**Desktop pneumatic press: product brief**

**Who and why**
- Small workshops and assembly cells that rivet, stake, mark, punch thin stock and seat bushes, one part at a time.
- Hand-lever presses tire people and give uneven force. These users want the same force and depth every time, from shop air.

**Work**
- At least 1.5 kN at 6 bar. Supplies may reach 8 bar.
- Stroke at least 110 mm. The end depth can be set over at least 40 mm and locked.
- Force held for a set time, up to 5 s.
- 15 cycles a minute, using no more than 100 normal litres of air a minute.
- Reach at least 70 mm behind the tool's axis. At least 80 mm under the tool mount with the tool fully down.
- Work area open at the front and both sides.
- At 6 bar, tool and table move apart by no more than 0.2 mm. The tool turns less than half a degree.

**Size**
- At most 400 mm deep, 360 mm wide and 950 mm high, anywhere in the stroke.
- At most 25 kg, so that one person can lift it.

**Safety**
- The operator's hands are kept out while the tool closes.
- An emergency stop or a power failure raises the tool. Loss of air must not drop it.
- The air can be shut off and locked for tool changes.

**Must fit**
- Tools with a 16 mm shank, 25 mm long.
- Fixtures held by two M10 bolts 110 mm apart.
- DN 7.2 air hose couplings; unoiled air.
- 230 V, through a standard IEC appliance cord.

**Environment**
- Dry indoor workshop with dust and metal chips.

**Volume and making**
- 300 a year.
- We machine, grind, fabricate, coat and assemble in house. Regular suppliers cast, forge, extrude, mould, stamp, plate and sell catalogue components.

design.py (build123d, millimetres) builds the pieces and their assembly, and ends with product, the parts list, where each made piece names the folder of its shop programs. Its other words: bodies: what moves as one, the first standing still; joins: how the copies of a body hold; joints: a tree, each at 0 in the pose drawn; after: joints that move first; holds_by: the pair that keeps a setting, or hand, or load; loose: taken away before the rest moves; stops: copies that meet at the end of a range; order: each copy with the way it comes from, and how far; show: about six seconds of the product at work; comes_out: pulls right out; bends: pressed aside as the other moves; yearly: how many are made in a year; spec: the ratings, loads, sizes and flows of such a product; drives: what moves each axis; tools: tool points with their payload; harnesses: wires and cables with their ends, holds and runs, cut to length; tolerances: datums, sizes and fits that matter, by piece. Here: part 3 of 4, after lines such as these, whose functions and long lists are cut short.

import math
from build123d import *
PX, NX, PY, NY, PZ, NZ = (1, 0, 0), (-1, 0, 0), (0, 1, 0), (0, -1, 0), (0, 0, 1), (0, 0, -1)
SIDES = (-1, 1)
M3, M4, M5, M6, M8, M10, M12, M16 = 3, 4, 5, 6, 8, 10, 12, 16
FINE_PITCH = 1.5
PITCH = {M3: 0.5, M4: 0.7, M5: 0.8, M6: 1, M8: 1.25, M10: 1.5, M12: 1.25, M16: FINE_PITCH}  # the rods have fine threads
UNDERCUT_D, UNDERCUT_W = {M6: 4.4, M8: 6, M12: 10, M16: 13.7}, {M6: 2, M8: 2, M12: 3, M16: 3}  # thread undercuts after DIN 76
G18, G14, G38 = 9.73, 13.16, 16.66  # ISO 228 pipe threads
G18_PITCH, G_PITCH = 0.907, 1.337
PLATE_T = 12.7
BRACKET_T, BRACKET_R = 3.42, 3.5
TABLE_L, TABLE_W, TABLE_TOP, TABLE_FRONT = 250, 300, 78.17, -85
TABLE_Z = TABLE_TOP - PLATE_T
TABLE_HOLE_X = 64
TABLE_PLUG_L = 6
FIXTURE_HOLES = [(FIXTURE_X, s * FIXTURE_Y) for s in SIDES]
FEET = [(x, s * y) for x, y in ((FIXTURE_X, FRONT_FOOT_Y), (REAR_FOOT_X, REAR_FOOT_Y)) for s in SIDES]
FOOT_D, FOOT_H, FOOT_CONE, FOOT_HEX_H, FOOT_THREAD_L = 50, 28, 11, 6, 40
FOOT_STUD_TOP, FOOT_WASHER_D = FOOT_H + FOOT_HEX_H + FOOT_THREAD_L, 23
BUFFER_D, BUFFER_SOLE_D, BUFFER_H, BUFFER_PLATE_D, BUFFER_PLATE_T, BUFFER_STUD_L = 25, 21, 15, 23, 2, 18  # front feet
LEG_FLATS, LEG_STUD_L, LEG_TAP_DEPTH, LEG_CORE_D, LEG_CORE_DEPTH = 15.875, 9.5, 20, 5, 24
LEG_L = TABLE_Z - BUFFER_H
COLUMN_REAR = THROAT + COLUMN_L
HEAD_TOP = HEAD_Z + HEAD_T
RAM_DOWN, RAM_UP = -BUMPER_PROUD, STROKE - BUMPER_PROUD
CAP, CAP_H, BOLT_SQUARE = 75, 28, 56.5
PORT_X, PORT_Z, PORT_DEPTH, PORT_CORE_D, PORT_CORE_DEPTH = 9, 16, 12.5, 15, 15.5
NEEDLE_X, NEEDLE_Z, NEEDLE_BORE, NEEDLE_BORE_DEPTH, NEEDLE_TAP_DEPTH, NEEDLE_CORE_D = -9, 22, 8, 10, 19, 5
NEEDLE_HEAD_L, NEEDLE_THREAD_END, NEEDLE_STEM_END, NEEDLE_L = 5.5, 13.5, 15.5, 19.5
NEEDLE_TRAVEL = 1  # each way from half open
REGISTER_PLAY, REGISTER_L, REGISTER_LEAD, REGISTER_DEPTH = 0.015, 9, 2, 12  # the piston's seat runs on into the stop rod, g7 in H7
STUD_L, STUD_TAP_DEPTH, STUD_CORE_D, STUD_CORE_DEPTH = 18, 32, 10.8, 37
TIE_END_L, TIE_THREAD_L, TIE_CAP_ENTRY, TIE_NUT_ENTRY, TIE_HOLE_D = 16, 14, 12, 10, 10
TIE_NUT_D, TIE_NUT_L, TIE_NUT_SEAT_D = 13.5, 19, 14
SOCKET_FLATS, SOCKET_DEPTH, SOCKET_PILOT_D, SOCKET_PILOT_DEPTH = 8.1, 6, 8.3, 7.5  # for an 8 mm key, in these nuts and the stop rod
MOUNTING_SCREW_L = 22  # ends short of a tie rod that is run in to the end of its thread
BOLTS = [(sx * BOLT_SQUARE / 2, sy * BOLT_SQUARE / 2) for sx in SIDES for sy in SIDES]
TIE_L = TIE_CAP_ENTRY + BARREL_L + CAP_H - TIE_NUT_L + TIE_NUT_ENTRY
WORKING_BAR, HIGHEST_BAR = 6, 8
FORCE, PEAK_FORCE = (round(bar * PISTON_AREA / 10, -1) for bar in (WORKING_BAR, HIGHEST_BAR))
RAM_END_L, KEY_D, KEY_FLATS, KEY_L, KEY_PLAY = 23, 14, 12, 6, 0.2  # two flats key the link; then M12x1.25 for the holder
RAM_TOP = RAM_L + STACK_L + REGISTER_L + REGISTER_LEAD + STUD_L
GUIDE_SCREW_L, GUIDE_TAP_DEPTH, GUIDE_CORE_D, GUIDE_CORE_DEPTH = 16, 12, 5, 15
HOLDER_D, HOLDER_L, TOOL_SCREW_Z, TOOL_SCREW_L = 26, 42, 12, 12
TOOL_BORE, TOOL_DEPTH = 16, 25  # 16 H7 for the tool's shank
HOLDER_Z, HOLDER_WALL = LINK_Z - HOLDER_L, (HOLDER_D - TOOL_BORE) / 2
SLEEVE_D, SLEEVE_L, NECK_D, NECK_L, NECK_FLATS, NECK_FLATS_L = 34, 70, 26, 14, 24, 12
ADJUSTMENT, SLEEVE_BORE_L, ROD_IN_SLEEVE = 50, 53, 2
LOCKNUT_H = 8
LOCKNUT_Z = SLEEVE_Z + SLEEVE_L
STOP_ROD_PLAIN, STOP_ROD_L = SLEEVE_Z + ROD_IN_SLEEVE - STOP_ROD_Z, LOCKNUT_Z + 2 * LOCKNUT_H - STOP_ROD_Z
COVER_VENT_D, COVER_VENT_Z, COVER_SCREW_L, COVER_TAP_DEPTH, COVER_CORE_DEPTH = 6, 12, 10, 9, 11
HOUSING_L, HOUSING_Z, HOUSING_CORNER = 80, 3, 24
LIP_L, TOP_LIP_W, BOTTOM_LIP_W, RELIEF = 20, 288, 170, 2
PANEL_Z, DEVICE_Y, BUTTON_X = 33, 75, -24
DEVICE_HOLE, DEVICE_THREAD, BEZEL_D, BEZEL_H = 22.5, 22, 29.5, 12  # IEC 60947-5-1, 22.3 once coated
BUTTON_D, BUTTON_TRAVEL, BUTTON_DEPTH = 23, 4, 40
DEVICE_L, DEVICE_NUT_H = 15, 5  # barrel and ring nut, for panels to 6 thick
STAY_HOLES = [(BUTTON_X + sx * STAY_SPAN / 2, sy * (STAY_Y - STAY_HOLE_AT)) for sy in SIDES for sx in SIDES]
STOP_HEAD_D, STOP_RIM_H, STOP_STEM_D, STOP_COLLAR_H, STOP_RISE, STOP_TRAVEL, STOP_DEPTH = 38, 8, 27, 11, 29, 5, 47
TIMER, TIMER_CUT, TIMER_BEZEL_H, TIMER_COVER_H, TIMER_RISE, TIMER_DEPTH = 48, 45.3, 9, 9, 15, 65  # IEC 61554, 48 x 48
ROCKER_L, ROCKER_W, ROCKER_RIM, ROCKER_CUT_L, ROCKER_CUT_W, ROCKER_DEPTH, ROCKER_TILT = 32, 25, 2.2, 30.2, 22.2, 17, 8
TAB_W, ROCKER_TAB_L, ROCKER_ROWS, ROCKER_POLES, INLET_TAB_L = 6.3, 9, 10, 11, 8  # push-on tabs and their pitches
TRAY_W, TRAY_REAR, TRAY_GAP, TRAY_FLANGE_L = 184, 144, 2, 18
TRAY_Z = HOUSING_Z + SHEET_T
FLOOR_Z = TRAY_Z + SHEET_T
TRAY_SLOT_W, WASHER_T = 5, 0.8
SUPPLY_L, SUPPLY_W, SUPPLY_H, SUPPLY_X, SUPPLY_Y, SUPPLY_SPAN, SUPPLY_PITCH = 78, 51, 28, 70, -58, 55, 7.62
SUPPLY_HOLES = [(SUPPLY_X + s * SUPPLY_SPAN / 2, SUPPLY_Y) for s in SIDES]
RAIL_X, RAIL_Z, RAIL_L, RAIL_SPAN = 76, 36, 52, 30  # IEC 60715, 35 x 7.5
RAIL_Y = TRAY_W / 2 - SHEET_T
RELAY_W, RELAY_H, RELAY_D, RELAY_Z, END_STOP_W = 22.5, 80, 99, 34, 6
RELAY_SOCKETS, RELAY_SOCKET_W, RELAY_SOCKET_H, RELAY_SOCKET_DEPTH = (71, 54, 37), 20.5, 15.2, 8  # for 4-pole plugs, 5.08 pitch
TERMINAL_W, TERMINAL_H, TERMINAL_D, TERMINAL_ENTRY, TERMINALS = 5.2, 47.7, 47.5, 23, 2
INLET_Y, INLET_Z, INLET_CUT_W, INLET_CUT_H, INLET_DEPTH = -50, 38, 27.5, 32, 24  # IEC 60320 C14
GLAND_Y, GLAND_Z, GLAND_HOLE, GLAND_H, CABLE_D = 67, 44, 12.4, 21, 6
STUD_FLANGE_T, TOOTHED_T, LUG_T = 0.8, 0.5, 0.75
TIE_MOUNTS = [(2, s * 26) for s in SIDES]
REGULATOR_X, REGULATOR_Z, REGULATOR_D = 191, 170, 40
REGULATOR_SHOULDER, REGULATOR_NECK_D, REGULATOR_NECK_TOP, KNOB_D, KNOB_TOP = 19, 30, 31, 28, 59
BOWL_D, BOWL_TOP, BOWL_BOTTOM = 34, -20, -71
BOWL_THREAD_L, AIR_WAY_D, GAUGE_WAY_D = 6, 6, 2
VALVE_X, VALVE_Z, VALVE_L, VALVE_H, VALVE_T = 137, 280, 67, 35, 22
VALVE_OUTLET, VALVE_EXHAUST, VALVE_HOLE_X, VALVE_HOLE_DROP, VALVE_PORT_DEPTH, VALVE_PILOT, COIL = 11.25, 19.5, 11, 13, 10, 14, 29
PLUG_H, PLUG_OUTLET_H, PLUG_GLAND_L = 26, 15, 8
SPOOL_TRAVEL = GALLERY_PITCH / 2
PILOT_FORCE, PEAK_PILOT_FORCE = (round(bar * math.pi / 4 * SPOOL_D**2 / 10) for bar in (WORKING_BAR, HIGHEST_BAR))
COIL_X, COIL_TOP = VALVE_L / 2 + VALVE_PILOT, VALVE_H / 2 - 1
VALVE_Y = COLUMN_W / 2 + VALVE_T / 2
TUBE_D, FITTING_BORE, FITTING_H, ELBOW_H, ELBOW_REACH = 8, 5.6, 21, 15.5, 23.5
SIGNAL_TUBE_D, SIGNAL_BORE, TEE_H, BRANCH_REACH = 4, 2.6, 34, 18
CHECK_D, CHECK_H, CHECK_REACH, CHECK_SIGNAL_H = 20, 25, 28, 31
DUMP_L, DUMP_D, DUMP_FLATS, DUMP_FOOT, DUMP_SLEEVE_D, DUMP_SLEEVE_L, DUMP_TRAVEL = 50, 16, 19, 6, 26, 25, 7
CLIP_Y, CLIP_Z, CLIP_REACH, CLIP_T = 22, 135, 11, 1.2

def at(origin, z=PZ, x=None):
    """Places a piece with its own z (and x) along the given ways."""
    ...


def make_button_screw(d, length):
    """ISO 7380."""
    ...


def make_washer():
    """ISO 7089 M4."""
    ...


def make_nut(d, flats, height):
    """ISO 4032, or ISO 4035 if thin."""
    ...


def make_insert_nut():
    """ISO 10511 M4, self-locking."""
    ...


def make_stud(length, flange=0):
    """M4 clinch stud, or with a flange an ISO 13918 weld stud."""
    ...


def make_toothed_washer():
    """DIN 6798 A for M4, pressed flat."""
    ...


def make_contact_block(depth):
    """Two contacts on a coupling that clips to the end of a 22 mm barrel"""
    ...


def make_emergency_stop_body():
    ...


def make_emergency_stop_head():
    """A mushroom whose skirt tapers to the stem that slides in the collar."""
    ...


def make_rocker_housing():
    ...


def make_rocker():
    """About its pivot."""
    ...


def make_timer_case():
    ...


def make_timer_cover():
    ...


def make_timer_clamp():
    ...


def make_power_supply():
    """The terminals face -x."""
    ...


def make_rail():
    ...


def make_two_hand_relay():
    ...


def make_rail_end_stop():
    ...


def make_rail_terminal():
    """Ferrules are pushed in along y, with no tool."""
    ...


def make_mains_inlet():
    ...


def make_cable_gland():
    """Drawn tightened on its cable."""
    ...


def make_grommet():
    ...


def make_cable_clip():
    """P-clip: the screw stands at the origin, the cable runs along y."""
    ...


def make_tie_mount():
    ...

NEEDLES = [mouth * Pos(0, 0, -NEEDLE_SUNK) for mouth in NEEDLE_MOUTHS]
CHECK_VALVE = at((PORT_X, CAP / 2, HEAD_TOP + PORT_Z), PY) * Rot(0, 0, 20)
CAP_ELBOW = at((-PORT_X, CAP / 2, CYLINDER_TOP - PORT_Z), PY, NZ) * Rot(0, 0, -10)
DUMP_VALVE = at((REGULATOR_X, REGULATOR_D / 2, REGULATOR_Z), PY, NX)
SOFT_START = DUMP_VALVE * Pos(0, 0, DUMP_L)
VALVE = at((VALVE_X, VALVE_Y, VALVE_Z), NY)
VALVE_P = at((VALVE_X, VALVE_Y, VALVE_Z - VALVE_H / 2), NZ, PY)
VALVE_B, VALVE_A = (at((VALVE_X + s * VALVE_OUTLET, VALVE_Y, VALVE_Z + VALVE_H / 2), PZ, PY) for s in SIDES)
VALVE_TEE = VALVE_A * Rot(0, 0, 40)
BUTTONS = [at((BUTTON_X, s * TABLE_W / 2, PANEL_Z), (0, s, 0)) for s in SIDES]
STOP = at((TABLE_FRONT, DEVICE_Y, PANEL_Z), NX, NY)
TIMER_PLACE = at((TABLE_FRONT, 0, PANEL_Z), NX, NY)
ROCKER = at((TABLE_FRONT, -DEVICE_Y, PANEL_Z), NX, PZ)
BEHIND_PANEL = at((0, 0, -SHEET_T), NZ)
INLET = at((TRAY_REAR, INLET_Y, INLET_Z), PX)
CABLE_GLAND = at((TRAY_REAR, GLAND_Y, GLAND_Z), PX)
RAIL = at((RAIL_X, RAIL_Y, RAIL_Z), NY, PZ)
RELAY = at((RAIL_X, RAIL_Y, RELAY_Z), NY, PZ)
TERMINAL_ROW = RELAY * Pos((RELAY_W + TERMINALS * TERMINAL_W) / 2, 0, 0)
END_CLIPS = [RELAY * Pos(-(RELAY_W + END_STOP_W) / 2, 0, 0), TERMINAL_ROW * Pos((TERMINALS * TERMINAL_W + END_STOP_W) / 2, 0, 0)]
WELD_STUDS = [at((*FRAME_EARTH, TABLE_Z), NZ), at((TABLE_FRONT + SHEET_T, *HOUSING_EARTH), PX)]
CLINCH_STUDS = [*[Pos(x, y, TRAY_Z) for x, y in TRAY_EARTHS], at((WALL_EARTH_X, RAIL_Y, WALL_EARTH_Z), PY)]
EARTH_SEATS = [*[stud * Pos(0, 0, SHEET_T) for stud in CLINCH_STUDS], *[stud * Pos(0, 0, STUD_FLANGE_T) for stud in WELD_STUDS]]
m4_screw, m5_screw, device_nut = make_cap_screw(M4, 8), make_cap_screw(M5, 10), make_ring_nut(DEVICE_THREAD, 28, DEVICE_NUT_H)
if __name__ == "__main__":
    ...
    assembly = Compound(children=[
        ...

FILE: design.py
        *[at((x, y, TABLE_Z - BRACKET_T), NZ) * m4_screw for x, y in STAY_HOLES],  # Stay screw
        *[place * BEHIND_PANEL * Pos(0, 0, BRACKET_T) * device_nut for place in BUTTONS],  # Start button nut
        *[place * make_contact_block(BUTTON_DEPTH) for place in BUTTONS],  # Start button contacts
        STOP * make_emergency_stop_body(),  # Emergency stop body-1
        STOP * make_emergency_stop_head(),  # Emergency stop head-1
        STOP * BEHIND_PANEL * device_nut,  # Emergency stop nut-1
        STOP * make_contact_block(STOP_DEPTH),  # Emergency stop contacts-1
        ROCKER * make_rocker_housing(),  # Power switch-1
        ROCKER * Pos(0, 0, ROCKER_RIM / 2) * Rot(0, -ROCKER_TILT, 0) * make_rocker(),  # Power switch rocker-1
        TIMER_PLACE * make_timer_case(),  # Timer-1
        TIMER_PLACE * make_timer_cover(),  # Timer cover-1
        TIMER_PLACE * make_timer_clamp(),  # Timer clamp-1
        Pos(SUPPLY_X, SUPPLY_Y, FLOOR_Z) * make_power_supply(),  # Power supply-1
        *[at((x, y, TRAY_Z), NZ) * make_button_screw(M3, 4) for x, y in SUPPLY_HOLES],  # Supply screw
        RAIL * make_rail(),  # DIN rail-1
        RELAY * make_two_hand_relay(),  # Two-hand relay-1
        *[place * make_rail_end_stop() for place in END_CLIPS],  # Rail end clip
        *[TERMINAL_ROW * spot * make_rail_terminal() for spot in GridLocations(TERMINAL_W, 0, TERMINALS, 1)],  # Rail terminal
        INLET * make_mains_inlet(),  # Mains inlet-1
        *[place * make_stud(12) for place in CLINCH_STUDS],  # Earth stud
        *[place * make_stud(10, 5.5) for place in WELD_STUDS],  # Earth weld stud
        *[place * make_toothed_washer() for place in EARTH_SEATS],  # Toothed washer
        *[place * Pos(0, 0, TOOTHED_T + LUG_T) * make_washer() for place in EARTH_SEATS],  # Earth washer
        *[place * Pos(0, 0, TOOTHED_T + LUG_T + WASHER_T) * make_insert_nut() for place in EARTH_SEATS],  # Earth nut
        CABLE_GLAND * make_cable_gland(),  # Cable gland-1
        CABLE_GLAND * BEHIND_PANEL * make_nut(M12, 18, 5),  # Cable gland nut-1
        *[at((BUTTON_X, s * TRAY_W / 2, PANEL_Z), (0, s, 0)) * make_grommet() for s in SIDES],  # Grommet
        *[Pos(x, y, FLOOR_Z) * make_tie_mount() for x, y in TIE_MOUNTS],  # Tie mount
        at((COLUMN_REAR, CLIP_Y, CLIP_Z), PX) * make_cable_clip(),  # Cable clip-1
        at((COLUMN_REAR + 2 * CLIP_T, CLIP_Y, CLIP_Z), PX) * make_washer(),  # Clip washer-1
        at((COLUMN_REAR + 2 * CLIP_T + WASHER_T, CLIP_Y, CLIP_Z), PX) * m4_screw,  # Clip screw-1
    ])


# ======== Product

def made(folder, material, finish, *threads):
    return {"folder": folder, "material": material, "finish": finish, **({"threads": list(threads)} if threads else {})}


def bought(name, material, finish, grams, *threads, **more):
    return {"bought": name, "material": material, "finish": finish, "grams": grams, **({"threads": list(threads)} if threads else {}), **more}


def male(d, pitch, start, end):
    """A thread between two points, or two heights on the piece's axis."""
    start, end = (list(p) if isinstance(p, tuple) else [0, 0, p] for p in (start, end))
    return {"male": True, "d": d, "pitch": pitch, "from": start, "to": end}


def female(d, pitch, start, end):
    return {**male(d, pitch, start, end), "male": False}


def cap_threads():
    return [female(G38, G_PITCH, (PORT_X, CAP / 2, PORT_Z), (PORT_X, CAP / 2 - PORT_DEPTH, PORT_Z)),
            female(M6, PITCH[M6], (NEEDLE_X, CAP / 2 - NEEDLE_BORE_DEPTH, NEEDLE_Z), (NEEDLE_X, CAP / 2 - NEEDLE_TAP_DEPTH, NEEDLE_Z))]


def inside(port, depth):
    """A point in the passage behind a port's mouth."""
    return list((port * Pos(0, 0, -depth)).position)


def air_flow(start, finish, **joints):
    return {"of": "air", "bar": WORKING_BAR, "in": start, "out": finish, "bore": 3, **joints}


def copies(name, count):
    return [f"{name}-{k + 1}" for k in range(count)]


def put(names, way=None, travel=0):
    step = {"put": [names] if isinstance(names, str) else names}
    return {**step, "from": list(way), "travel": travel} if way else step


def cap_steps(cap, k, inward):
    outward = tuple(-v for v in inward)
    return [put(cap), put(f"Rod bush-{k}", inward, 40), put(f"Rod seal-{k}", outward, 15), put(f"Wiper-{k}", outward, 10),
            put(f"Cushion seal-{k}", inward, 10), put(f"Barrel O-ring-{k}", inward, 10),
            {"group": f"needle {k}", "steps": [put(f"Cushion needle-{k}"), put(f"Needle O-ring-{k}", PY, 8)]},
            put(f"@needle {k}", PY, 28), put(f"Needle circlip-{k}", PY, 5)]


def earth_steps(k, way):
    """What goes over the ring terminal on an earth stud."""
    return [put(f"{name}-{k}", way, 12) for name in ("Earth washer", "Earth nut")]


def button_steps(k, outward, inward):
    return [put([f"Start button barrel-{k}", f"Start button bezel-{k}", f"Start button-{k}"], outward, 20),
            put(f"Button stay-{k}", inward, 16), put(f"Start button nut-{k}", inward, 16), put(f"Start button contacts-{k}", inward, 8)]


S235, DC01, C45, FREE_STEEL, AL6061 = "mild steel S235", "steel DC01", "steel C45", "free-cutting steel 11SMnPb30", "aluminium 6061-T6"
BLUE, CAP_BLACK = "#0c6cc8 paint", "#2b2a2e anodised aluminium"
FOOT_UNIT = "levelling foot M8 x 40, rubber base 50, 120 kg"
FRONT_FOOT_UNIT = "rubber foot with stud 25 x 15, M6 x 18, 27 kg"
REGULATOR_UNIT = "filter-regulator G1/4, 0.5 to 8.5 bar, 40 micron, relieving, with panel nut"
GAUGE_UNIT = "back-entry pressure gauge 40, shallow case, 0 to 10 bar, G1/8"
VALVE_UNIT = "pneumatic solenoid valve 5/2, G1/4, 24 V DC 3 W, spring return, recessed non-locking override, plug with diode"
BUTTON_UNIT = "compact push button 22 mm, momentary, flush, 1 NO + 1 NC"
STOP_UNIT = "compact emergency stop button 22 mm, 38 mm head, twist release, 2 NC"
SWITCH_UNIT = "lit rocker switch 32 x 25, 2-pole, 16 A, 230 V"
TIMER_UNIT = "digital panel timer 48 x 48, 24 V DC 2 W, on-delay 0.01 to 99 s, with cover and clamp"
DUMP_UNIT = "lockout hand slide valve 3/2, G1/4 male to female, venting, with padlock eyes, 10 bar"
GLAND_UNIT = "cable gland M12 x 1.5, cable 3.5 to 7 mm, nylon"
COLUMN_PLATES = ["Right column side-1", "Left column side-1", "Column front-1", "Column back-1"]
SLEEVE_TURNS, NEEDLE_TURNS = ADJUSTMENT / FINE_PITCH * 360, NEEDLE_TRAVEL / PITCH[M6] * 360
TOOL_SCREW_TURNS = [mm / PITCH[M5] * 360 for mm in (-HOLDER_WALL, TOOL_SCREW_L - HOLDER_WALL)]  # from right out until its head meets the empty holder

# Supplies and loads
#   230 V AC, 0.1 A: mains inlet (fuse T1 A) > two-pole power switch > power supply.
#   Earth: inlet > its own stud in the tray; supply, housing and frame each have a lead from a further tray stud, one ring to a stud.
#   24 V DC, 1.1 A: power supply > emergency stop, first contact > two-hand relay (2 W), which reads both start buttons on four wires each.
#   Second stop contact > relay contact 13-14 > timer (2 W) and its delayed-opening contact > rail terminals > valve cable > coil (3 W).
#   Air, 6 bar: coupling > filter-regulator > lockable dump valve > soft start > valve P. Outlet B (open at rest) > pilot check valve > lower cap.
#   Outlet A > upper cap and the check valve's pilot, so the ram stays up if the air fails.
# Two wires on one terminal share a twin ferrule, and the relay's feedback terminals keep their factory link
LIVE, NEUTRAL, EARTH = (f"0.75 mm2 {colour}" for colour in ("brown", "blue", "green-yellow"))
BOND = "4 mm2 green-yellow"  # it lies outside the box
PLUS, MINUS, SIGNAL = (f"0.5 mm2 {colour}" for colour in ("red", "black", "white"))
INLET_TABS_X, ROCKER_TABS_X = TRAY_REAR - INLET_DEPTH - INLET_TAB_L, TABLE_FRONT + ROCKER_DEPTH + ROCKER_TAB_L
TIE_Z = FLOOR_Z + 7.5


def end(on, by, point, out, row=None, pitch=None, **more):
    return {"on": on, "by": by, "at": list(point), "out": list(out), **({"row": list(row)} if row else {}), **({"pitch": pitch} if pitch else {}), **more}


def supply_end(middle, **more):
    """Terminals L, N, earth, minus and plus stand at -2 to 2."""
    return end("Power supply-1", "ferrule", (SUPPLY_X - SUPPLY_L / 2, SUPPLY_Y + middle * SUPPLY_PITCH, FLOOR_Z + 15), NX, PY, SUPPLY_PITCH, **more)


def earth_end(k, out):
    """Ring terminal on a stud of the tray, the table or the housing."""
    stud = (*copies("Earth stud", len(CLINCH_STUDS)), *copies("Earth weld stud", len(WELD_STUDS)))[k]
    return end(stud, "ring M4", (EARTH_SEATS[k] * Pos(0, 0, TOOTHED_T)).position, out, EARTH_SEATS[k].z_axis.direction)


def relay_end(k, **more):
    """A terminal plug that is wired on the bench, and pushed into the relay by hand."""
    return end("Two-hand relay-1", "pluggable 5.08 4", (RAIL_X - RELAY_H / 2, RAIL_Y - RELAY_SOCKETS[k], RELAY_Z), NX, PZ, keyed=f"coding pin at pole {k + 1}", **more)


def contacts_end(on, place, depth):
    spots = [(place * Pos(sx * 4.5, sy * 7, -depth)).position for sx in SIDES for sy in SIDES]
    return end(on, "ferrule", (place * Pos(0, 0, -depth)).position, -place.z_axis.direction, pins={str(k + 1): list(p) for k, p in enumerate(spots)})


def elbow_end(on, place, reach=ELBOW_REACH, height=ELBOW_H):
    return end(on, "fitting", (place * Pos(reach, 0, height)).position, place.x_axis.direction)


def fitting_end(on, place, height=FITTING_H):
    return end(on, "fitting", (place * Pos(0, 0, height)).position, place.z_axis.direction)


def terminals_end(side, **more):
    return end("Rail terminal-1", "ferrule", (RAIL_X + side * TERMINAL_H / 2, RAIL_Y - TERMINAL_ENTRY, TERMINAL_ROW.position.Z), (side, 0, 0), PZ, TERMINAL_W, **more)


def air_tube(name, start, finish, *way, kind="PU hose 8x5 blue", d=TUBE_D):
    return {"name": name, "after": "Cylinder elbow-1", "ends": {"a": start, "b": finish}, "runs": [["a", *way, "b"]],
            "cables": [{"kind": kind, "d": d, "from": "a", "to": "b"}]}


def button_harness(name, k, *way):
    return {"name": name, "after": "Tray nut-2",
            "ends": {"button": contacts_end(f"Start button contacts-{k + 1}", BUTTONS[k], BUTTON_DEPTH), "relay": relay_end(k + 1)},
            "runs": [["button", *way, "relay"]],
            "wires": [[f"S{k + 1}{pin}", f"button.{pin}", f"relay.{pin}", SIGNAL, 0.03] for pin in range(1, 5)]}


HARNESSES = [
    air_tube("Supply tube", elbow_end("Soft-start valve-1", SOFT_START), fitting_end("Valve fitting-1", VALVE_P), 103),
    air_tube("Return tube", fitting_end("Valve fitting-2", VALVE_B), elbow_end("Pilot check valve-1", CHECK_VALVE, CHECK_REACH), 130),
    air_tube("Press tube", elbow_end("Valve tee-1", VALVE_TEE), elbow_end("Cylinder elbow-1", CAP_ELBOW), 335, [100, 98, 340], [55, 92, 420]),
    air_tube("Pilot tube", fitting_end("Valve tee-1", VALVE_TEE, TEE_H), elbow_end("Pilot check valve-1", CHECK_VALVE, BRANCH_REACH, CHECK_SIGNAL_H),
             150, kind="PU hose 4x2.5 blue", d=SIGNAL_TUBE_D),
    {"name": "Mains", "after": "Tray nut-2",
     "ends": {"inlet": end("Mains inlet-1", "spade 6.3", (INLET_TABS_X, INLET_Y, INLET_Z + 3), NX, PY, 14),
              "switch in": end("Power switch-1", "spade 6.3", (ROCKER_TABS_X, -DEVICE_Y, PANEL_Z + ROCKER_ROWS), PX, PY, ROCKER_POLES)},
     "runs": [{"via": ["inlet", 155, [25, -62, 50], "switch in"], "cover": "sleeve"}],
     "wires": [["L", "inlet.1", "switch in.1", LIVE, 0.1], ["N", "inlet.2", "switch in.2", NEUTRAL, 0.1]]},
    {"name": "Switched mains", "after": "Tray nut-2",
     "ends": {"switch out": end("Power switch-1", "spade 6.3", (ROCKER_TABS_X, -DEVICE_Y, PANEL_Z), PX, PY, ROCKER_POLES), "supply": supply_end(-1.5)},
     "runs": [{"via": ["switch out", 80, "supply"], "cover": "sleeve"}],
     "wires": [["L1", "switch out.1", "supply.1", LIVE, 0.1], ["N1", "switch out.2", "supply.2", NEUTRAL, 0.1]]},
    {"name": "Earth", "after": "Tray nut-2",
     "ends": {"inlet": end("Mains inlet-1", "spade 6.3", (INLET_TABS_X, INLET_Y, INLET_Z + 7), NX),
              "stud": earth_end(0, PX)},
     "runs": [["inlet", 85, [85, -36, 46], [100, -22, 26], "stud"]], "wires": [["PE", "inlet.1", "stud.1", EARTH]]},
    {"name": "Supply earth", "after": "Tray nut-2",
     "ends": {"stud": earth_end(1, NX), "supply": supply_end(0)},
     "runs": [["stud", 85, [20, -24, 22], [8, -42, 35], "supply"]], "wires": [["PE", "stud.1", "supply.1", EARTH]]},
    {"name": "Housing earth", "after": "Tray nut-2",
     "ends": {"stud": earth_end(2, NX), "housing": earth_end(5, PZ)},
     "runs": [["stud", 72, [-60, -40, 25], [-70, -40, 46], "housing"]], "wires": [["PE", "stud.1", "housing.1", EARTH]]},
    {"name": "Frame earth", "after": "Toothed washer-5",
     "ends": {"stud": earth_end(3, PX), "frame": earth_end(4, NX)},
     "runs": [["stud", 76, [55, 106, 44], "frame"]], "wires": [["PE", "stud.1", "frame.1", BOND]]},
    button_harness("Right start button", 0, 178, [BUTTON_X, -TRAY_W / 2, PANEL_Z], [-16, -50, 36], [-6, 0, 42], [0, 28, 40]),
    button_harness("Left start button", 1, 94, [BUTTON_X, TRAY_W / 2, PANEL_Z], [-16, 68, 40], [4, 54, 38]),
    {"name": "Control", "after": "Timer clamp-1",
     "ends": {"supply": supply_end(1.5, after="Tray nut-2"), "relay": relay_end(0, after="Tray nut-2"), "terminals": terminals_end(-1, after="Tray nut-2"),
              "stop": contacts_end("Emergency stop contacts-1", STOP, STOP_DEPTH),
              "timer": end("Timer-1", "ferrule", (TABLE_FRONT + TIMER_DEPTH, 0, PANEL_Z - 15), PX, PY, 9)},
     "holds": {**{f"t{k + 1}": {"tie": f"Tie mount-{k + 1}", "at": [x, y, TIE_Z], "along": PY, "after": "Tray nut-2"} for k, (x, y) in enumerate(TIE_MOUNTS)},
               "cross": {"at": [6, 0, 16], "along": PY}, "fork": {"at": [-4, 42, 16], "along": PY}},
     "runs": [["supply", 38, "t1", 28, "cross", 28, "t2", 19, "fork", 55, "stop"], ["cross", 22, "timer"], ["fork", 88, [12, 68, 30], [26, 70, 50], "terminals"],
              ["cross", 45, "relay"]],
     "wires": [["+24V", "supply.2", "stop.1", PLUS, 0.1], ["+24V", "supply.2", "stop.3", PLUS, 0.25],
               ["+24V relay", "stop.2", "relay.1", PLUS, 0.1], ["+24V output", "stop.4", "relay.3", PLUS, 0.25],
               ["RUN", "relay.4", "timer.2", SIGNAL, 0.1], ["RUN", "relay.4", "timer.3", SIGNAL, 0.13], ["COIL", "timer.4", "terminals.2", SIGNAL, 0.13],
               ["0V", "supply.1", "relay.2", MINUS, 0.1], ["0V", "supply.1", "timer.1", MINUS, 0.25], ["0V", "timer.1", "terminals.1", MINUS, 0.13]]},
    {"name": "Valve cable", "after": "Tray nut-2",
     "ends": {"terminals": terminals_end(1),
              "coil": end("Valve coil-1", "lead", (VALVE_X + COIL_X + COIL + PLUG_GLAND_L, VALVE_Y, VALVE_Z + COIL_TOP + PLUG_OUTLET_H), PX, after="Clip screw-1")},
     "holds": {"gland": {"by": "Cable gland-1", "at": [TRAY_REAR + GLAND_H - 6, GLAND_Y, GLAND_Z], "along": PX},
               "clip": {"by": "Cable clip-1", "at": [COLUMN_REAR + CLIP_T + CABLE_D / 2, CLIP_Y + CLIP_REACH, CLIP_Z], "along": PZ, "after": "Clip screw-1"}},
     "runs": [["terminals", 55, "gland", 130, [188, 56, 70], "clip", 248, [166, 38, 195], [198, 72, 245], [230, 86, 285], [243, 70, 306], "coil"]],
     "cables": [{"kind": "2x0.75 control cable 24 V", "d": CABLE_D, "from": "terminals", "to": "coil", "cores": [["0V", "1", "1", "black", 0.13], ["COIL", "2", "2", "red", 0.13]]}]},
]

product = {
    "name": "Benchtop C-frame pneumatic press 63 x 125",
    "yearly": 300,
    "pieces": {
        "Table": made("table", S235, BLUE, *[female(M8, PITCH[M8], (x, y, 0), (x, y, PLATE_T)) for x, y in FEET],
                      *[female(M10, PITCH[M10], (x, y, 0), (x, y, PLATE_T)) for x, y in FIXTURE_HOLES],
                      female(M16, FINE_PITCH, (TABLE_HOLE_X, 0, 0), (TABLE_HOLE_X, 0, PLATE_T))),
        "Right column side": made("right_column_side", S235, BLUE),
        "Left column side": made("left_column_side", S235, BLUE),
        "Column front": made("column_front", S235, BLUE),
        "Column back": made("column_back", S235, BLUE),
        "Gusset": made("gusset", S235, BLUE),
        "Head plate": made("head_plate", S235, BLUE),
        "Guide bush": made("guide_bush", "phosphor bronze", "dark bronze"),
        "Lower cap": made("lower_cap", AL6061, CAP_BLACK, *cap_threads(), *[female(M8, PITCH[M8], (x, y, 0), (x, y, CAP_H)) for x, y in BOLTS]),
        "Upper cap": made("upper_cap", AL6061, CAP_BLACK, *cap_threads()),
        "Cylinder barrel": made("barrel", "aluminium 6063-T6", "anodised aluminium"),
        "Tie rod": made("tie_rod", C45, "zinc steel", male(M8, PITCH[M8], 0, TIE_THREAD_L), male(M8, PITCH[M8], TIE_L - TIE_THREAD_L, TIE_L)),
        "Tie rod nut": made("tie_rod_nut", FREE_STEEL, "zinc steel", female(M8, PITCH[M8], 0, TIE_NUT_L - SOCKET_PILOT_DEPTH)),
        "Piston": made("piston", AL6061, "aluminium"),
        "Cushion hub": made("cushion_hub", AL6061, "aluminium"),
        "Cushion needle": made("cushion_needle", "brass C360", "brass", male(M6, PITCH[M6], -NEEDLE_HEAD_L - UNDERCUT_W[M6], -NEEDLE_THREAD_END)),
        "Ram rod": made("ram_rod", C45, "chrome", male(M12, PITCH[M12], -RAM_END_L, -KEY_L - UNDERCUT_W[M12]),
                        male(M12, PITCH[M12], RAM_TOP - STUD_L + UNDERCUT_W[M12], RAM_TOP)),
        "Stop rod": made("stop_rod", C45, "chrome", female(M12, PITCH[M12], REGISTER_DEPTH, STUD_TAP_DEPTH),
                         male(M16, FINE_PITCH, STOP_ROD_PLAIN + UNDERCUT_W[M16], STOP_ROD_L)),
        "Stop sleeve": made("stop_sleeve", FREE_STEEL, "blackened steel", female(M16, FINE_PITCH, SLEEVE_BORE_L, SLEEVE_L)),
        "Bumper": made("bumper", "rubber PU", "black rubber"),  # 80 Shore A
        "Link": made("link", S235, "zinc steel"),
        "Guide rod": made("guide_rod", C45, "chrome", female(M6, PITCH[M6], 0, GUIDE_TAP_DEPTH)),
        "Tool holder": made("tool_holder", C45, "chrome", female(M12, PITCH[M12], TOOL_DEPTH, HOLDER_L)),
        "Control housing": made("control_housing", DC01, "#e9e8e4 paint"),
        "Electrics tray": made("electrics_tray", DC01, "#3c3a3a paint"),
        "Regulator bracket": made("regulator_bracket", S235, "black paint"),
        "Button stay": made("button_stay", S235, "zinc steel"),
        "Chip cup": made("chip_cup", S235, BLUE),
        "Cover flange": made("cover_flange", S235, "black paint"),
        "Cover tube": made("cover_tube", S235, "black paint"),
        "Cover lid": made("cover_lid", DC01, "black paint"),
        "Front leg": made("front_leg", FREE_STEEL, "zinc steel", male(M8, PITCH[M8], UNDERCUT_W[M8], LEG_STUD_L), female(M6, PITCH[M6], -LEG_L, LEG_TAP_DEPTH - LEG_L)),

        "Table plug": bought("nylon blanking plug M16 x 1.5, slotted head 20, thread 6 long", "PA6", "black plastic", 2.3, male(M16, FINE_PITCH, 0, TABLE_PLUG_L)),
        "Foot pad": bought(FOOT_UNIT, "rubber", "black rubber", 52),
        "Foot stud": bought(FOOT_UNIT, "zinc steel", "zinc steel", 30, male(M8, PITCH[M8], FOOT_H + FOOT_HEX_H, FOOT_STUD_TOP)),
        "Foot nut": {"bought": "ISO4032 M8"},
        "Front foot pad": bought(FRONT_FOOT_UNIT, "rubber", "black rubber", 6.5),

        "Front foot stud": bought(FRONT_FOOT_UNIT, "zinc steel", "zinc steel", 9.9, male(M6, PITCH[M6], 0, BUFFER_STUD_L)),
        "Mounting screw": {"bought": f"ISO4762 M8x{MOUNTING_SCREW_L}", "finish": "zinc steel"},
        "Locknut": {"bought": "ISO4035 M16x1.5", "finish": "zinc steel"},
        "Cover screw": {"bought": f"ISO4762 M4x{COVER_SCREW_L}"},
        "Guide screw": {"bought": f"ISO7380 M6x{GUIDE_SCREW_L}"},  # 10.9, tightened to 10 N m
        "Tool screw": {"bought": f"ISO4762 M5x{TOOL_SCREW_L}", "finish": "zinc steel"},
        "Rod bush": bought("sintered bronze bush 20 x 26 x 15", "sintered bronze", "bronze", 21),
        "Rod seal": bought("pneumatic rod seal 20 x 28 x 4, U-cup", "rubber PU", "blue rubber", 1.2),
        "Wiper": bought("rod wiper 20 x 26 x 3.5", "rubber PU", "blue rubber", 0.9),
        "Cushion seal": bought("cushion lip seal 26 x 33 x 3.6", "rubber NBR", "black rubber", 1.2),
        "Piston seal": bought("pneumatic piston seal 63 x 53 x 5, U-cup", "rubber NBR", "black rubber", 5),
        "Wear band": bought("split guide ring for a 63 bore, tape 15 x 1.5", "PTFE", "brown plastic", 9, flexible=True),
        "Barrel O-ring": {"bought": "ORING 60x2"},
        "Piston O-ring": {"bought": "ORING 14x1.5"},
        "Needle O-ring": {"bought": "ORING 5.5x1.5"},
        "Needle circlip": bought("bore circlip DIN 472 8 x 0.8, groove 8.4 x 0.9", "spring steel", "blackened spring steel", 0.14, flexible=True),

        "Bracket screw": {"bought": "ISO4762 M4x8"},
        "Regulator body": bought(REGULATOR_UNIT, "aluminium", "black paint", 140, male(REGULATOR_NECK_D, FINE_PITCH, REGULATOR_SHOULDER, REGULATOR_NECK_TOP),
                                 *[female(G14, G_PITCH, (0, s * REGULATOR_D / 2, 0), (0, s * (REGULATOR_D / 2 - PORT_DEPTH), 0)) for s in SIDES],
                                 female(G18, G18_PITCH, (REGULATOR_D / 2, 0, 0), (REGULATOR_D / 2 - 9, 0, 0)),
                                 female(BOWL_D, FINE_PITCH, BOWL_TOP, BOWL_TOP + BOWL_THREAD_L), female(M10, PITCH[M10], BOWL_TOP + BOWL_THREAD_L, BOWL_TOP + 2 * BOWL_THREAD_L + 1)),
        "Inlet nipple": bought("quick-coupling plug DN 7.2, G1/4 male, 16 bar", "brass", "nickel", 20, male(G14, G_PITCH, 0, -8)),
        "Regulator knob": bought(REGULATOR_UNIT, "acetal (POM)", "black plastic", 12),
        "Regulator nut": bought(REGULATOR_UNIT, "acetal (POM)", "red plastic", 5, female(REGULATOR_NECK_D, FINE_PITCH, 0, 8)),
        "Filter bowl": bought(REGULATOR_UNIT, "PC", "clear", 18, male(BOWL_D, FINE_PITCH, BOWL_TOP, BOWL_TOP + BOWL_THREAD_L)),
        "Filter element": bought(REGULATOR_UNIT, "HDPE", "white plastic", 4, male(M10, PITCH[M10], 0, BOWL_THREAD_L)),
        "Gauge case": bought(GAUGE_UNIT, S235, "black paint", 55, male(G18, G18_PITCH, 0, -8)),
        "Gauge bezel": bought(GAUGE_UNIT, S235, "chrome", 6),
        "Gauge dial": bought(GAUGE_UNIT, "aluminium", "white paint", 2),
        "Gauge pointer": bought(GAUGE_UNIT, "aluminium", "black paint", 0.1),
        "Dump valve body": bought(DUMP_UNIT, "brass", "nickel", 72, male(G14, G_PITCH, 0, -7), female(G14, G_PITCH, DUMP_L, DUMP_L - VALVE_PORT_DEPTH)),
        "Dump valve sleeve": bought(DUMP_UNIT, "aluminium", CAP_BLACK, 20),
        "Soft-start valve": bought("pneumatic soft-start fitting, banjo G1/4, 8 mm tube, adjustable, 10 bar", "brass", "nickel", 90, male(G14, G_PITCH, 0, -8)),
        "Pilot check valve": bought("pneumatic pilot-operated check valve, banjo G3/8, 8 mm tube, 4 mm pilot, manual release, 10 bar", "brass", "nickel", 75,
                                    male(G38, G_PITCH, 0, -8)),
        "Cylinder elbow": bought("push-in elbow G3/8, 8 mm tube, swivelling, 10 bar", "brass", "nickel", 40, male(G38, G_PITCH, 0, -8)),
        "Valve body": bought(VALVE_UNIT, "aluminium", "aluminium", 97,
                             *[female(d, pitch, (x, s * VALVE_H / 2, 0), (x, s * (VALVE_H / 2 - VALVE_PORT_DEPTH), 0))
                               for d, pitch, x, s in ((G14, G_PITCH, -VALVE_OUTLET, 1), (G14, G_PITCH, VALVE_OUTLET, 1), (G14, G_PITCH, 0, -1),
                                                      (G18, G18_PITCH, -VALVE_EXHAUST, -1), (G18, G18_PITCH, VALVE_EXHAUST, -1))]),
        "Valve spool": bought(VALVE_UNIT, "aluminium", CAP_BLACK, 6),
        "Valve end cover": bought(VALVE_UNIT, "PA6", "black plastic", 4),
        "Valve coil": bought(VALVE_UNIT, "pa6 over copper", "black plastic", 94),
        "Valve screw": {"bought": "ISO4762 M4x30"},
        "Valve fitting": bought("push-in fitting G1/4, 8 mm tube, straight, 10 bar", "brass", "nickel", 23, male(G14, G_PITCH, 0, -7)),
        "Valve tee": bought("push-in run tee G1/4, 8 mm branch, 4 mm run, swivelling, 10 bar", "brass", "nickel", 42, male(G14, G_PITCH, 0, -8)),
        "Throttle silencer": bought("exhaust throttle silencer G1/8 with locknut", "brass", "brass", 15, male(G18, G18_PITCH, 0, -7)),

        "Box screw": {"bought": "ISO4762 M5x10"},
        "Stay screw": {"bought": "ISO4762 M4x8"},
        "Tray stud": {"bought": "STUD M4x8"},
        "Tray washer": {"bought": "ISO7089 M4"},
        "Tray nut": {"bought": "ISO4032 M4"},
        "Rail stud": {"bought": "STUD M4x8"},
        "Rail nut": {"bought": "ISO4032 M4"},
        "Start button barrel": bought(BUTTON_UNIT, "PA6", "black plastic", 9, male(DEVICE_THREAD, FINE_PITCH, -1, -DEVICE_L)),
        "Start button bezel": bought(BUTTON_UNIT, "aluminium", "aluminium", 4),
        "Start button": bought(BUTTON_UNIT, "PC", "#0b6b3c plastic", 2.5),
        "Start button nut": bought(BUTTON_UNIT, "PA6", "grey plastic", 2, female(DEVICE_THREAD, FINE_PITCH, 0, DEVICE_NUT_H)),
        "Start button contacts": bought(BUTTON_UNIT, "PA6", "grey plastic", 24),
        "Emergency stop body": bought(STOP_UNIT, "PA6", "#f0a41c plastic", 12, male(DEVICE_THREAD, FINE_PITCH, -1, -DEVICE_L)),
        "Emergency stop head": bought(STOP_UNIT, "PA6", "#d8323a plastic", 14),
        "Emergency stop nut": bought(STOP_UNIT, "PA6", "grey plastic", 2, female(DEVICE_THREAD, FINE_PITCH, 0, DEVICE_NUT_H)),
        "Emergency stop contacts": bought(STOP_UNIT, "PA6", "grey plastic", 28),
        "Power switch": bought(SWITCH_UNIT, "PA6", "dark grey plastic", 11),
        "Power switch rocker": bought(SWITCH_UNIT, "PC", "#e8303a plastic", 4),
        "Timer": bought(TIMER_UNIT, "ABS V0", "#cfcdc4 plastic", 120),
        "Timer cover": bought(TIMER_UNIT, "PC", "clear", 7),
        "Timer clamp": bought(TIMER_UNIT, "ABS", "grey plastic", 6),
        "Power supply": bought("enclosed power supply 230 V to 24 V 25 W, 1.1 A", "aluminium", "aluminium", 150,
                               *[female(M3, PITCH[M3], (s * SUPPLY_SPAN / 2, 0, 0), (s * SUPPLY_SPAN / 2, 0, 3)) for s in SIDES]),
        "Supply screw": {"bought": "ISO7380 M3x4"},
        "DIN rail": bought("DIN rail 35 x 7.5, 52 long", "zinc steel", "zinc steel", 18),
        "Two-hand relay": bought("two-hand safety relay 24 V 2 W, ISO 13851 type IIIC, 0.5 s, plug-in terminals", "PA6-GF30 V0", "yellow plastic", 190),
        "Rail end clip": bought("end clip for 35 mm rail", "PA6", "grey plastic", 7),
        "Rail terminal": bought("push-in rail terminal 2.5 mm2 24 A, side entry", "PA6-GF30 V0", "light grey plastic", 7.3),
        "Mains inlet": bought("IEC appliance inlet C14, 230 V, with fuse T1 A, snap-in", "PA6", "black plastic", 17),
        "Earth stud": {"bought": "STUD M4x12"},
        "Earth weld stud": bought("weld stud M4 x 10, ISO 13918 PT, steel 4.8", S235, "copper", 1.1, male(M4, PITCH[M4], STUD_FLANGE_T, 10)),
        "Toothed washer": bought("toothed lock washer M4, DIN 6798 A", "zinc steel", "zinc steel", 0.13),
        "Earth washer": {"bought": "ISO7089 M4"},
        "Earth nut": {"bought": "ISO10511 M4"},
        "Cable gland": bought(GLAND_UNIT, "PA6", "black plastic", 4, male(M12, FINE_PITCH, 0, -8)),
        "Cable gland nut": bought(GLAND_UNIT, "PA6", "black plastic", 1, female(M12, FINE_PITCH, 0, 5)),
        "Grommet": bought("rubber grommet for a 16 mm hole, 16 x 12, 1.5 mm panel", "rubber", "black rubber", 1.4),
        "Tie mount": bought("self-adhesive cable tie mount 19 x 19", "PA6", "white plastic", 0.8),
        "Cable clip": bought("nylon P-clip 6 mm, M4", "PA6", "black plastic", 0.6),
        "Clip washer": {"bought": "ISO7089 M4"},
        "Clip screw": {"bought": "ISO4762 M4x8"},
    },
    "bodies": {
        "frame": ["Table-1"],
        "ram": ["Ram rod-1", "Stop rod-1", "Piston-1", *copies("Cushion hub", 2), *copies("Piston seal", 2), "Wear band-1", "Piston O-ring-1",
                "Link-1", "Guide rod-1", "Guide screw-1", "Tool holder-1"],
        "sleeve": ["Stop sleeve-1", "Bumper-1"],
        "locknut": ["Locknut-1"],
        "upper locknut": ["Locknut-2"],
        "tool screw": ["Tool screw-1"],
        "lower needle": ["Cushion needle-1", "Needle O-ring-1"],
        "upper needle": ["Cushion needle-2", "Needle O-ring-2"],
        "right button": ["Start button-1"],
        "left button": ["Start button-2"],
        "stop head": ["Emergency stop head-1"],
        "rocker": ["Power switch rocker-1"],
        "timer cover": ["Timer cover-1"],
        "knob": ["Regulator knob-1"],
        "dump sleeve": ["Dump valve sleeve-1"],
        "spool": ["Valve spool-1"],
    },
    "joins": [
        # MIG welds, made in a jig. The column's long seams are fused 2.5 deep and ground flush. No bead has a solid
        # The column's front has a 7 mm fillet on the table, run 15 round both corners without a stop, its toes ground to R4;
        # the other fillets on the table are 4 mm and stay as welded
        # The sides are fused to the head through their whole wall: the groove is filled from inside before the back goes in, and dressed
        # at the rear mounting screws; a run from outside takes up the root, turns round each cheek's tip, and is ground flush
        *[[side, web, "weld"] for side in COLUMN_PLATES[:2] for web in COLUMN_PLATES[2:]],
        *[[plate, end, "weld"] for plate in COLUMN_PLATES for end in ("Table-1", "Head plate-1")],
        *[[gusset, other, "weld"] for gusset, side in zip(copies("Gusset", 2), COLUMN_PLATES) for other in (side, "Table-1")],
        *[[cup, "Table-1", "weld"] for cup in copies("Chip cup", 2)],
        *[[other, "Cover tube-1", "weld"] for other in ("Cover flange-1", "Cover lid-1")],
        ["Earth weld stud-1", "Table-1", "weld"], ["Earth weld stud-2", "Control housing-1", "weld"],  # with a stud gun
        ["Guide bush-1", "Head plate-1", "press"], ["Rod bush-1", "Lower cap-1", "press"], ["Rod bush-2", "Upper cap-1", "press"],
        ["Bumper-1", "Stop sleeve-1", "glue"],
        # These studs are self-clinching: the sheet flows into a groove under their flush heads
        *[[insert, "Electrics tray-1", "press"] for insert in (*copies("Rail stud", 2), *copies("Earth stud", len(CLINCH_STUDS)))],
        *[[stud, "Control housing-1", "press"] for stud in copies("Tray stud", 2)],
        ["Gauge bezel-1", "Gauge case-1", "crimp"], ["Gauge dial-1", "Gauge case-1", "press"], ["Gauge pointer-1", "Gauge dial-1", "press"],
        ["Timer clamp-1", "Timer-1", "clamp"],
        ["Power switch-1", "Control housing-1", "snap"], ["Mains inlet-1", "Electrics tray-1", "snap"],
        *[[clip, "DIN rail-1", "clamp"] for clip in copies("Rail end clip", 2)],
        *[[mount, "Electrics tray-1", "glue"] for mount in copies("Tie mount", len(TIE_MOUNTS))],
    ],
    "joints": [
        {"name": "ram", "type": "slide", "on": "frame", "moves": "ram", "at": [0, 0, HEAD_TOP], "axis": PZ, "range": [RAM_DOWN, RAM_UP]},
        {"name": "stroke stop", "type": "screw", "on": "ram", "moves": "sleeve", "at": [0, 0, LOCKNUT_Z], "axis": PZ, "pitch": FINE_PITCH,
         "range": [-SLEEVE_TURNS, 0], "after": {"ram": RAM_UP}, "holds_by": ["Locknut-1", "Stop sleeve-1"]},
        {"name": "locknut", "type": "screw", "on": "ram", "moves": "locknut", "at": [0, 0, LOCKNUT_Z], "axis": PZ, "pitch": FINE_PITCH,
         "range": [-SLEEVE_TURNS, 0], "after": {"ram": RAM_UP, "stroke stop": -SLEEVE_TURNS}},
        {"name": "upper locknut", "type": "screw", "on": "ram", "moves": "upper locknut", "at": [0, 0, LOCKNUT_Z + LOCKNUT_H], "axis": PZ, "pitch": FINE_PITCH,
         "range": [-SLEEVE_TURNS, 0], "after": {"ram": RAM_UP, "stroke stop": -SLEEVE_TURNS, "locknut": -SLEEVE_TURNS}},
        {"name": "tool screw", "type": "screw", "on": "ram", "moves": "tool screw", "at": [-HOLDER_D / 2, 0, HOLDER_Z + TOOL_SCREW_Z], "axis": PX,
         "pitch": PITCH[M5], "range": TOOL_SCREW_TURNS, "comes_out": True},
        *[{"name": f"{cap} cushion", "type": "screw", "on": "frame", "moves": f"{cap} needle", "at": list(place.position), "axis": NY, "pitch": PITCH[M6],
           "range": [-NEEDLE_TURNS, NEEDLE_TURNS], "holds_by": [ring_copy, f"{cap.title()} cap-1"]}
          for cap, place, ring_copy in zip(("lower", "upper"), NEEDLES, copies("Needle O-ring", 2))],
        *[{"name": f"{hand} start", "type": "slide", "on": "frame", "moves": f"{hand} button", "at": [BUTTON_X, s * (TABLE_W / 2 + BEZEL_H), PANEL_Z],
           "axis": [0, -s, 0], "range": [0, BUTTON_TRAVEL]} for hand, s in zip(("right", "left"), SIDES)],
        {"name": "emergency stop", "type": "slide", "on": "frame", "moves": "stop head", "at": [TABLE_FRONT - STOP_RISE, DEVICE_Y, PANEL_Z], "axis": PX,
         "range": [0, STOP_TRAVEL]},  # it latches in, and a twist frees it
        {"name": "power", "type": "hinge", "on": "frame", "moves": "rocker", "at": [TABLE_FRONT - ROCKER_RIM / 2, -DEVICE_Y, PANEL_Z], "axis": PY,
         "range": [0, 2 * ROCKER_TILT]},
        {"name": "timer cover", "type": "slide", "on": "frame", "moves": "timer cover", "at": [TABLE_FRONT - TIMER_RISE, 0, PANEL_Z], "axis": NX,
         "range": [0, TIMER_COVER_H], "loose": True},  # it sticks on the bezel, and is pulled off to set the time
        {"name": "pressure", "type": "hinge", "on": "frame", "moves": "knob", "at": [REGULATOR_X, 0, REGULATOR_Z + REGULATOR_NECK_TOP],
         "axis": PZ},  # it is pulled up to unlock, and ends after some turns
        {"name": "air off", "type": "slide", "on": "frame", "moves": "dump sleeve", "at": list((DUMP_VALVE * Pos(0, 0, DUMP_L / 2)).position), "axis": NY,
         "range": [0, DUMP_TRAVEL]},
        {"name": "valve", "type": "slide", "on": "frame", "moves": "spool", "at": list(VALVE.position), "axis": NX, "range": [0, SPOOL_TRAVEL]},
    ],
    "stops": [
        {"joint": "ram", "at": RAM_DOWN, "between": ["Stop sleeve-1", "Upper cap-1"]},
        {"joint": "ram", "at": RAM_UP, "between": ["Piston-1", "Upper cap-1"]},
        *[{"joint": f"{cap} cushion", "at": turns, "between": [f"Cushion needle-{k}", other]} for k, cap in ((1, "lower"), (2, "upper"))
          for turns, other in ((-NEEDLE_TURNS, f"Needle circlip-{k}"), (NEEDLE_TURNS, f"{cap.title()} cap-1"))],
    ],
    "bends": [["Bumper-1", "Upper cap-1"]],
    # The pilot check valve holds the ram in place of a brake. The coil only opens a pilot seat: the spool's force is that of the air on its end
    "drives": [{"joint": "ram", "by": ["Cylinder barrel-1", "Piston-1"], "rated": FORCE, "peak": PEAK_FORCE, "speed": 300, "brake": False},
               {"joint": "valve", "by": ["Valve coil-1", "Valve spool-1"], "rated": PILOT_FORCE, "peak": PEAK_PILOT_FORCE, "speed": 200, "brake": False}],
    "tools": [{"on": "Tool holder-1", "at": [0, 0, HOLDER_Z], "payload_kg": 3}],
    "harnesses": HARNESSES,
    # Stop rod, tool holder, front legs, tie rods, and the mounting, guide, box, stay, bracket and valve screws go in with
    # medium locking compound; stop rod and tool holder take 30 N m against the ram's flats, the tie rod nuts 10 N m
    # Timer and emergency stop are wired before the tray is slid home. The frame's earth lead goes on from outside, once the box is screwed up
    "order": [
        put("Table-1"), put(copies("Chip cup", 2), NZ, 15), put("Column front-1", PZ, 20), put("Right column side-1", NY, 20), put("Left column side-1", PY, 20),
        put("Head plate-1", PZ, 20), put("Column back-1", PX, 20), put(copies("Gusset", 2), PZ, 20), put("Earth weld stud-1", NZ, 15),
        put("Guide bush-1", PZ, 20), put("Table plug-1", NZ, 10), put(copies("Front leg", 2), NZ, 15),
        *[step for k in (1, 2) for step in (
            put([f"Front foot pad-{k}", f"Front foot stud-{k}"], NZ, 25),
            {"group": f"foot {k}", "steps": [put([f"Foot pad-{k}", f"Foot stud-{k}"]), put(f"Foot nut-{k}", PZ, 15)]}, put(f"@foot {k}", NZ, 15))],
        {"group": "cylinder", "steps": [
            *cap_steps("Lower cap-1", 1, PZ),
            {"group": "piston and rods", "steps": [
                put("Ram rod-1"), put("Cushion hub-1", PZ, 125),
                {"group": "piston", "steps": [put("Piston-1"), put("Piston O-ring-1", PZ, 30), put("Wear band-1", PZ, 36),
                                              put("Piston seal-1", NZ, 10), put("Piston seal-2", PZ, 10)]},
                put("@piston", PZ, 105), put("Cushion hub-2", PZ, 55), put("Stop rod-1", PZ, 35)]},
            put("@piston and rods", PZ, 230), put("Cylinder barrel-1", PZ, 330), put(copies("Tie rod", 4), PZ, 20),
            {"group": "upper cap", "steps": cap_steps("Upper cap-1", 2, NZ)},
            put("@upper cap", PZ, 145), put(copies("Tie rod nut", 4), PZ, 25)]},
        put("@cylinder", PZ, 200), put(copies("Mounting screw", 4), NZ, 30),
        {"group": "stop", "steps": [put("Stop sleeve-1"), put("Bumper-1", NZ, 8)]},
        put("@stop", PZ, 95), put("Locknut-1", PZ, 20), put("Locknut-2", PZ, 12),
        {"group": "cover", "steps": [put("Cover flange-1"), put("Cover tube-1", PZ, 10), put("Cover lid-1", PZ, 10)]},
        put("@cover", PZ, 105), put(copies("Cover screw", 2), PZ, 15),
        {"group": "guide", "steps": [put("Guide rod-1"), put("Link-1", NZ, 10), put("Guide screw-1", NZ, 20)]},
        {"put": ["@guide"], "path": [[0, 0, -90], [0, -200, 0]]}, put("Tool holder-1", NZ, 25), put("Tool screw-1", NX, 10),
        put("Regulator bracket-1", PX, 20), put(copies("Bracket screw", 2), PX, 15),
        put(["Regulator body-1", "Regulator knob-1", "Filter bowl-1", "Filter element-1"], NZ, 42), put("Regulator nut-1", PZ, 40),
        put(["Gauge case-1", "Gauge bezel-1", "Gauge dial-1", "Gauge pointer-1"], PX, 12),
        put(["Dump valve body-1", "Dump valve sleeve-1"], PY, 12), put("Soft-start valve-1", PY, 12), put("Inlet nipple-1", NY, 12),
        {"group": "valve", "steps": [put(["Valve body-1", "Valve spool-1", "Valve end cover-1", "Valve coil-1"]), put("Valve fitting-1", NZ, 12),
                                     put("Valve fitting-2", PZ, 12), put("Valve tee-1", PZ, 12), put(copies("Throttle silencer", 2), NZ, 12)]},
        put("@valve", PY, 30), put(copies("Valve screw", 2), PY, 35),
        put("Pilot check valve-1", PY, 12), put("Cylinder elbow-1", PY, 12),
        {"group": "control box", "steps": [
            put("Control housing-1"), put("Earth weld stud-2", PX, 15), put(copies("Tray stud", 2), NZ, 10),
            put("Toothed washer-6", PX, 12),
            *button_steps(1, NY, PY), *button_steps(2, PY, NY),
            put(["Emergency stop body-1", "Emergency stop head-1"], NX, 20), put("Emergency stop nut-1", PX, 90), put("Emergency stop contacts-1", PX, 80),
            put(["Power switch-1", "Power switch rocker-1"], NX, 30), put(["Timer-1", "Timer cover-1"], NX, 70), put("Timer clamp-1", PX, 90),
            {"group": "tray", "steps": [
                put("Electrics tray-1"), put(copies("Rail stud", 2), PY, 10),
                put(copies("Earth stud", 3), NZ, 15), put("Earth stud-4", NY, 15), put(copies("Toothed washer", 3), PZ, 15),
                put("Grommet-1", NY, 8), put("Grommet-2", PY, 8), put("Cable gland-1", PX, 12), put("Cable gland nut-1", NX, 10),
                put("DIN rail-1", NY, 10), put(copies("Rail nut", 2), NY, 10), put(copies("Tie mount", len(TIE_MOUNTS)), PZ, 65),
                put("Power supply-1", PZ, 65), put(copies("Supply screw", 2), NZ, 8), put("Mains inlet-1", PX, 40),
                put("Rail end clip-1", PZ, 55), put("Two-hand relay-1", PZ, 45),
                put("Rail terminal-1", PZ, 25), put("Rail terminal-2", PZ, 20), put("Rail end clip-2", PZ, 15)]},
            put("@tray", PX, 90),
            *[{"put": copies(name, 2), "path": [[0, 0, 8], [LIP_L, 0, 0], [0, 0, 60]]} for name in ("Tray washer", "Tray nut")],
            *earth_steps(1, PZ), *earth_steps(2, PZ), *earth_steps(3, PZ),
            *[{"put": [f"{name}-6"], "path": [[HOUSING_L / 2, 0, 0], [0, 0, 50]]} for name in ("Earth washer", "Earth nut")]]},
        put("@control box", NZ, 70), put(copies("Box screw", 4), NZ, 15), put(copies("Stay screw", 4), NZ, 70),
        put("Toothed washer-4", PY, 12), put("Toothed washer-5", NZ, 12), *earth_steps(4, PY), *earth_steps(5, NZ),
        put("Cable clip-1", PX, 5), put("Clip washer-1", PX, 10), put("Clip screw-1", PX, 10),
    ],
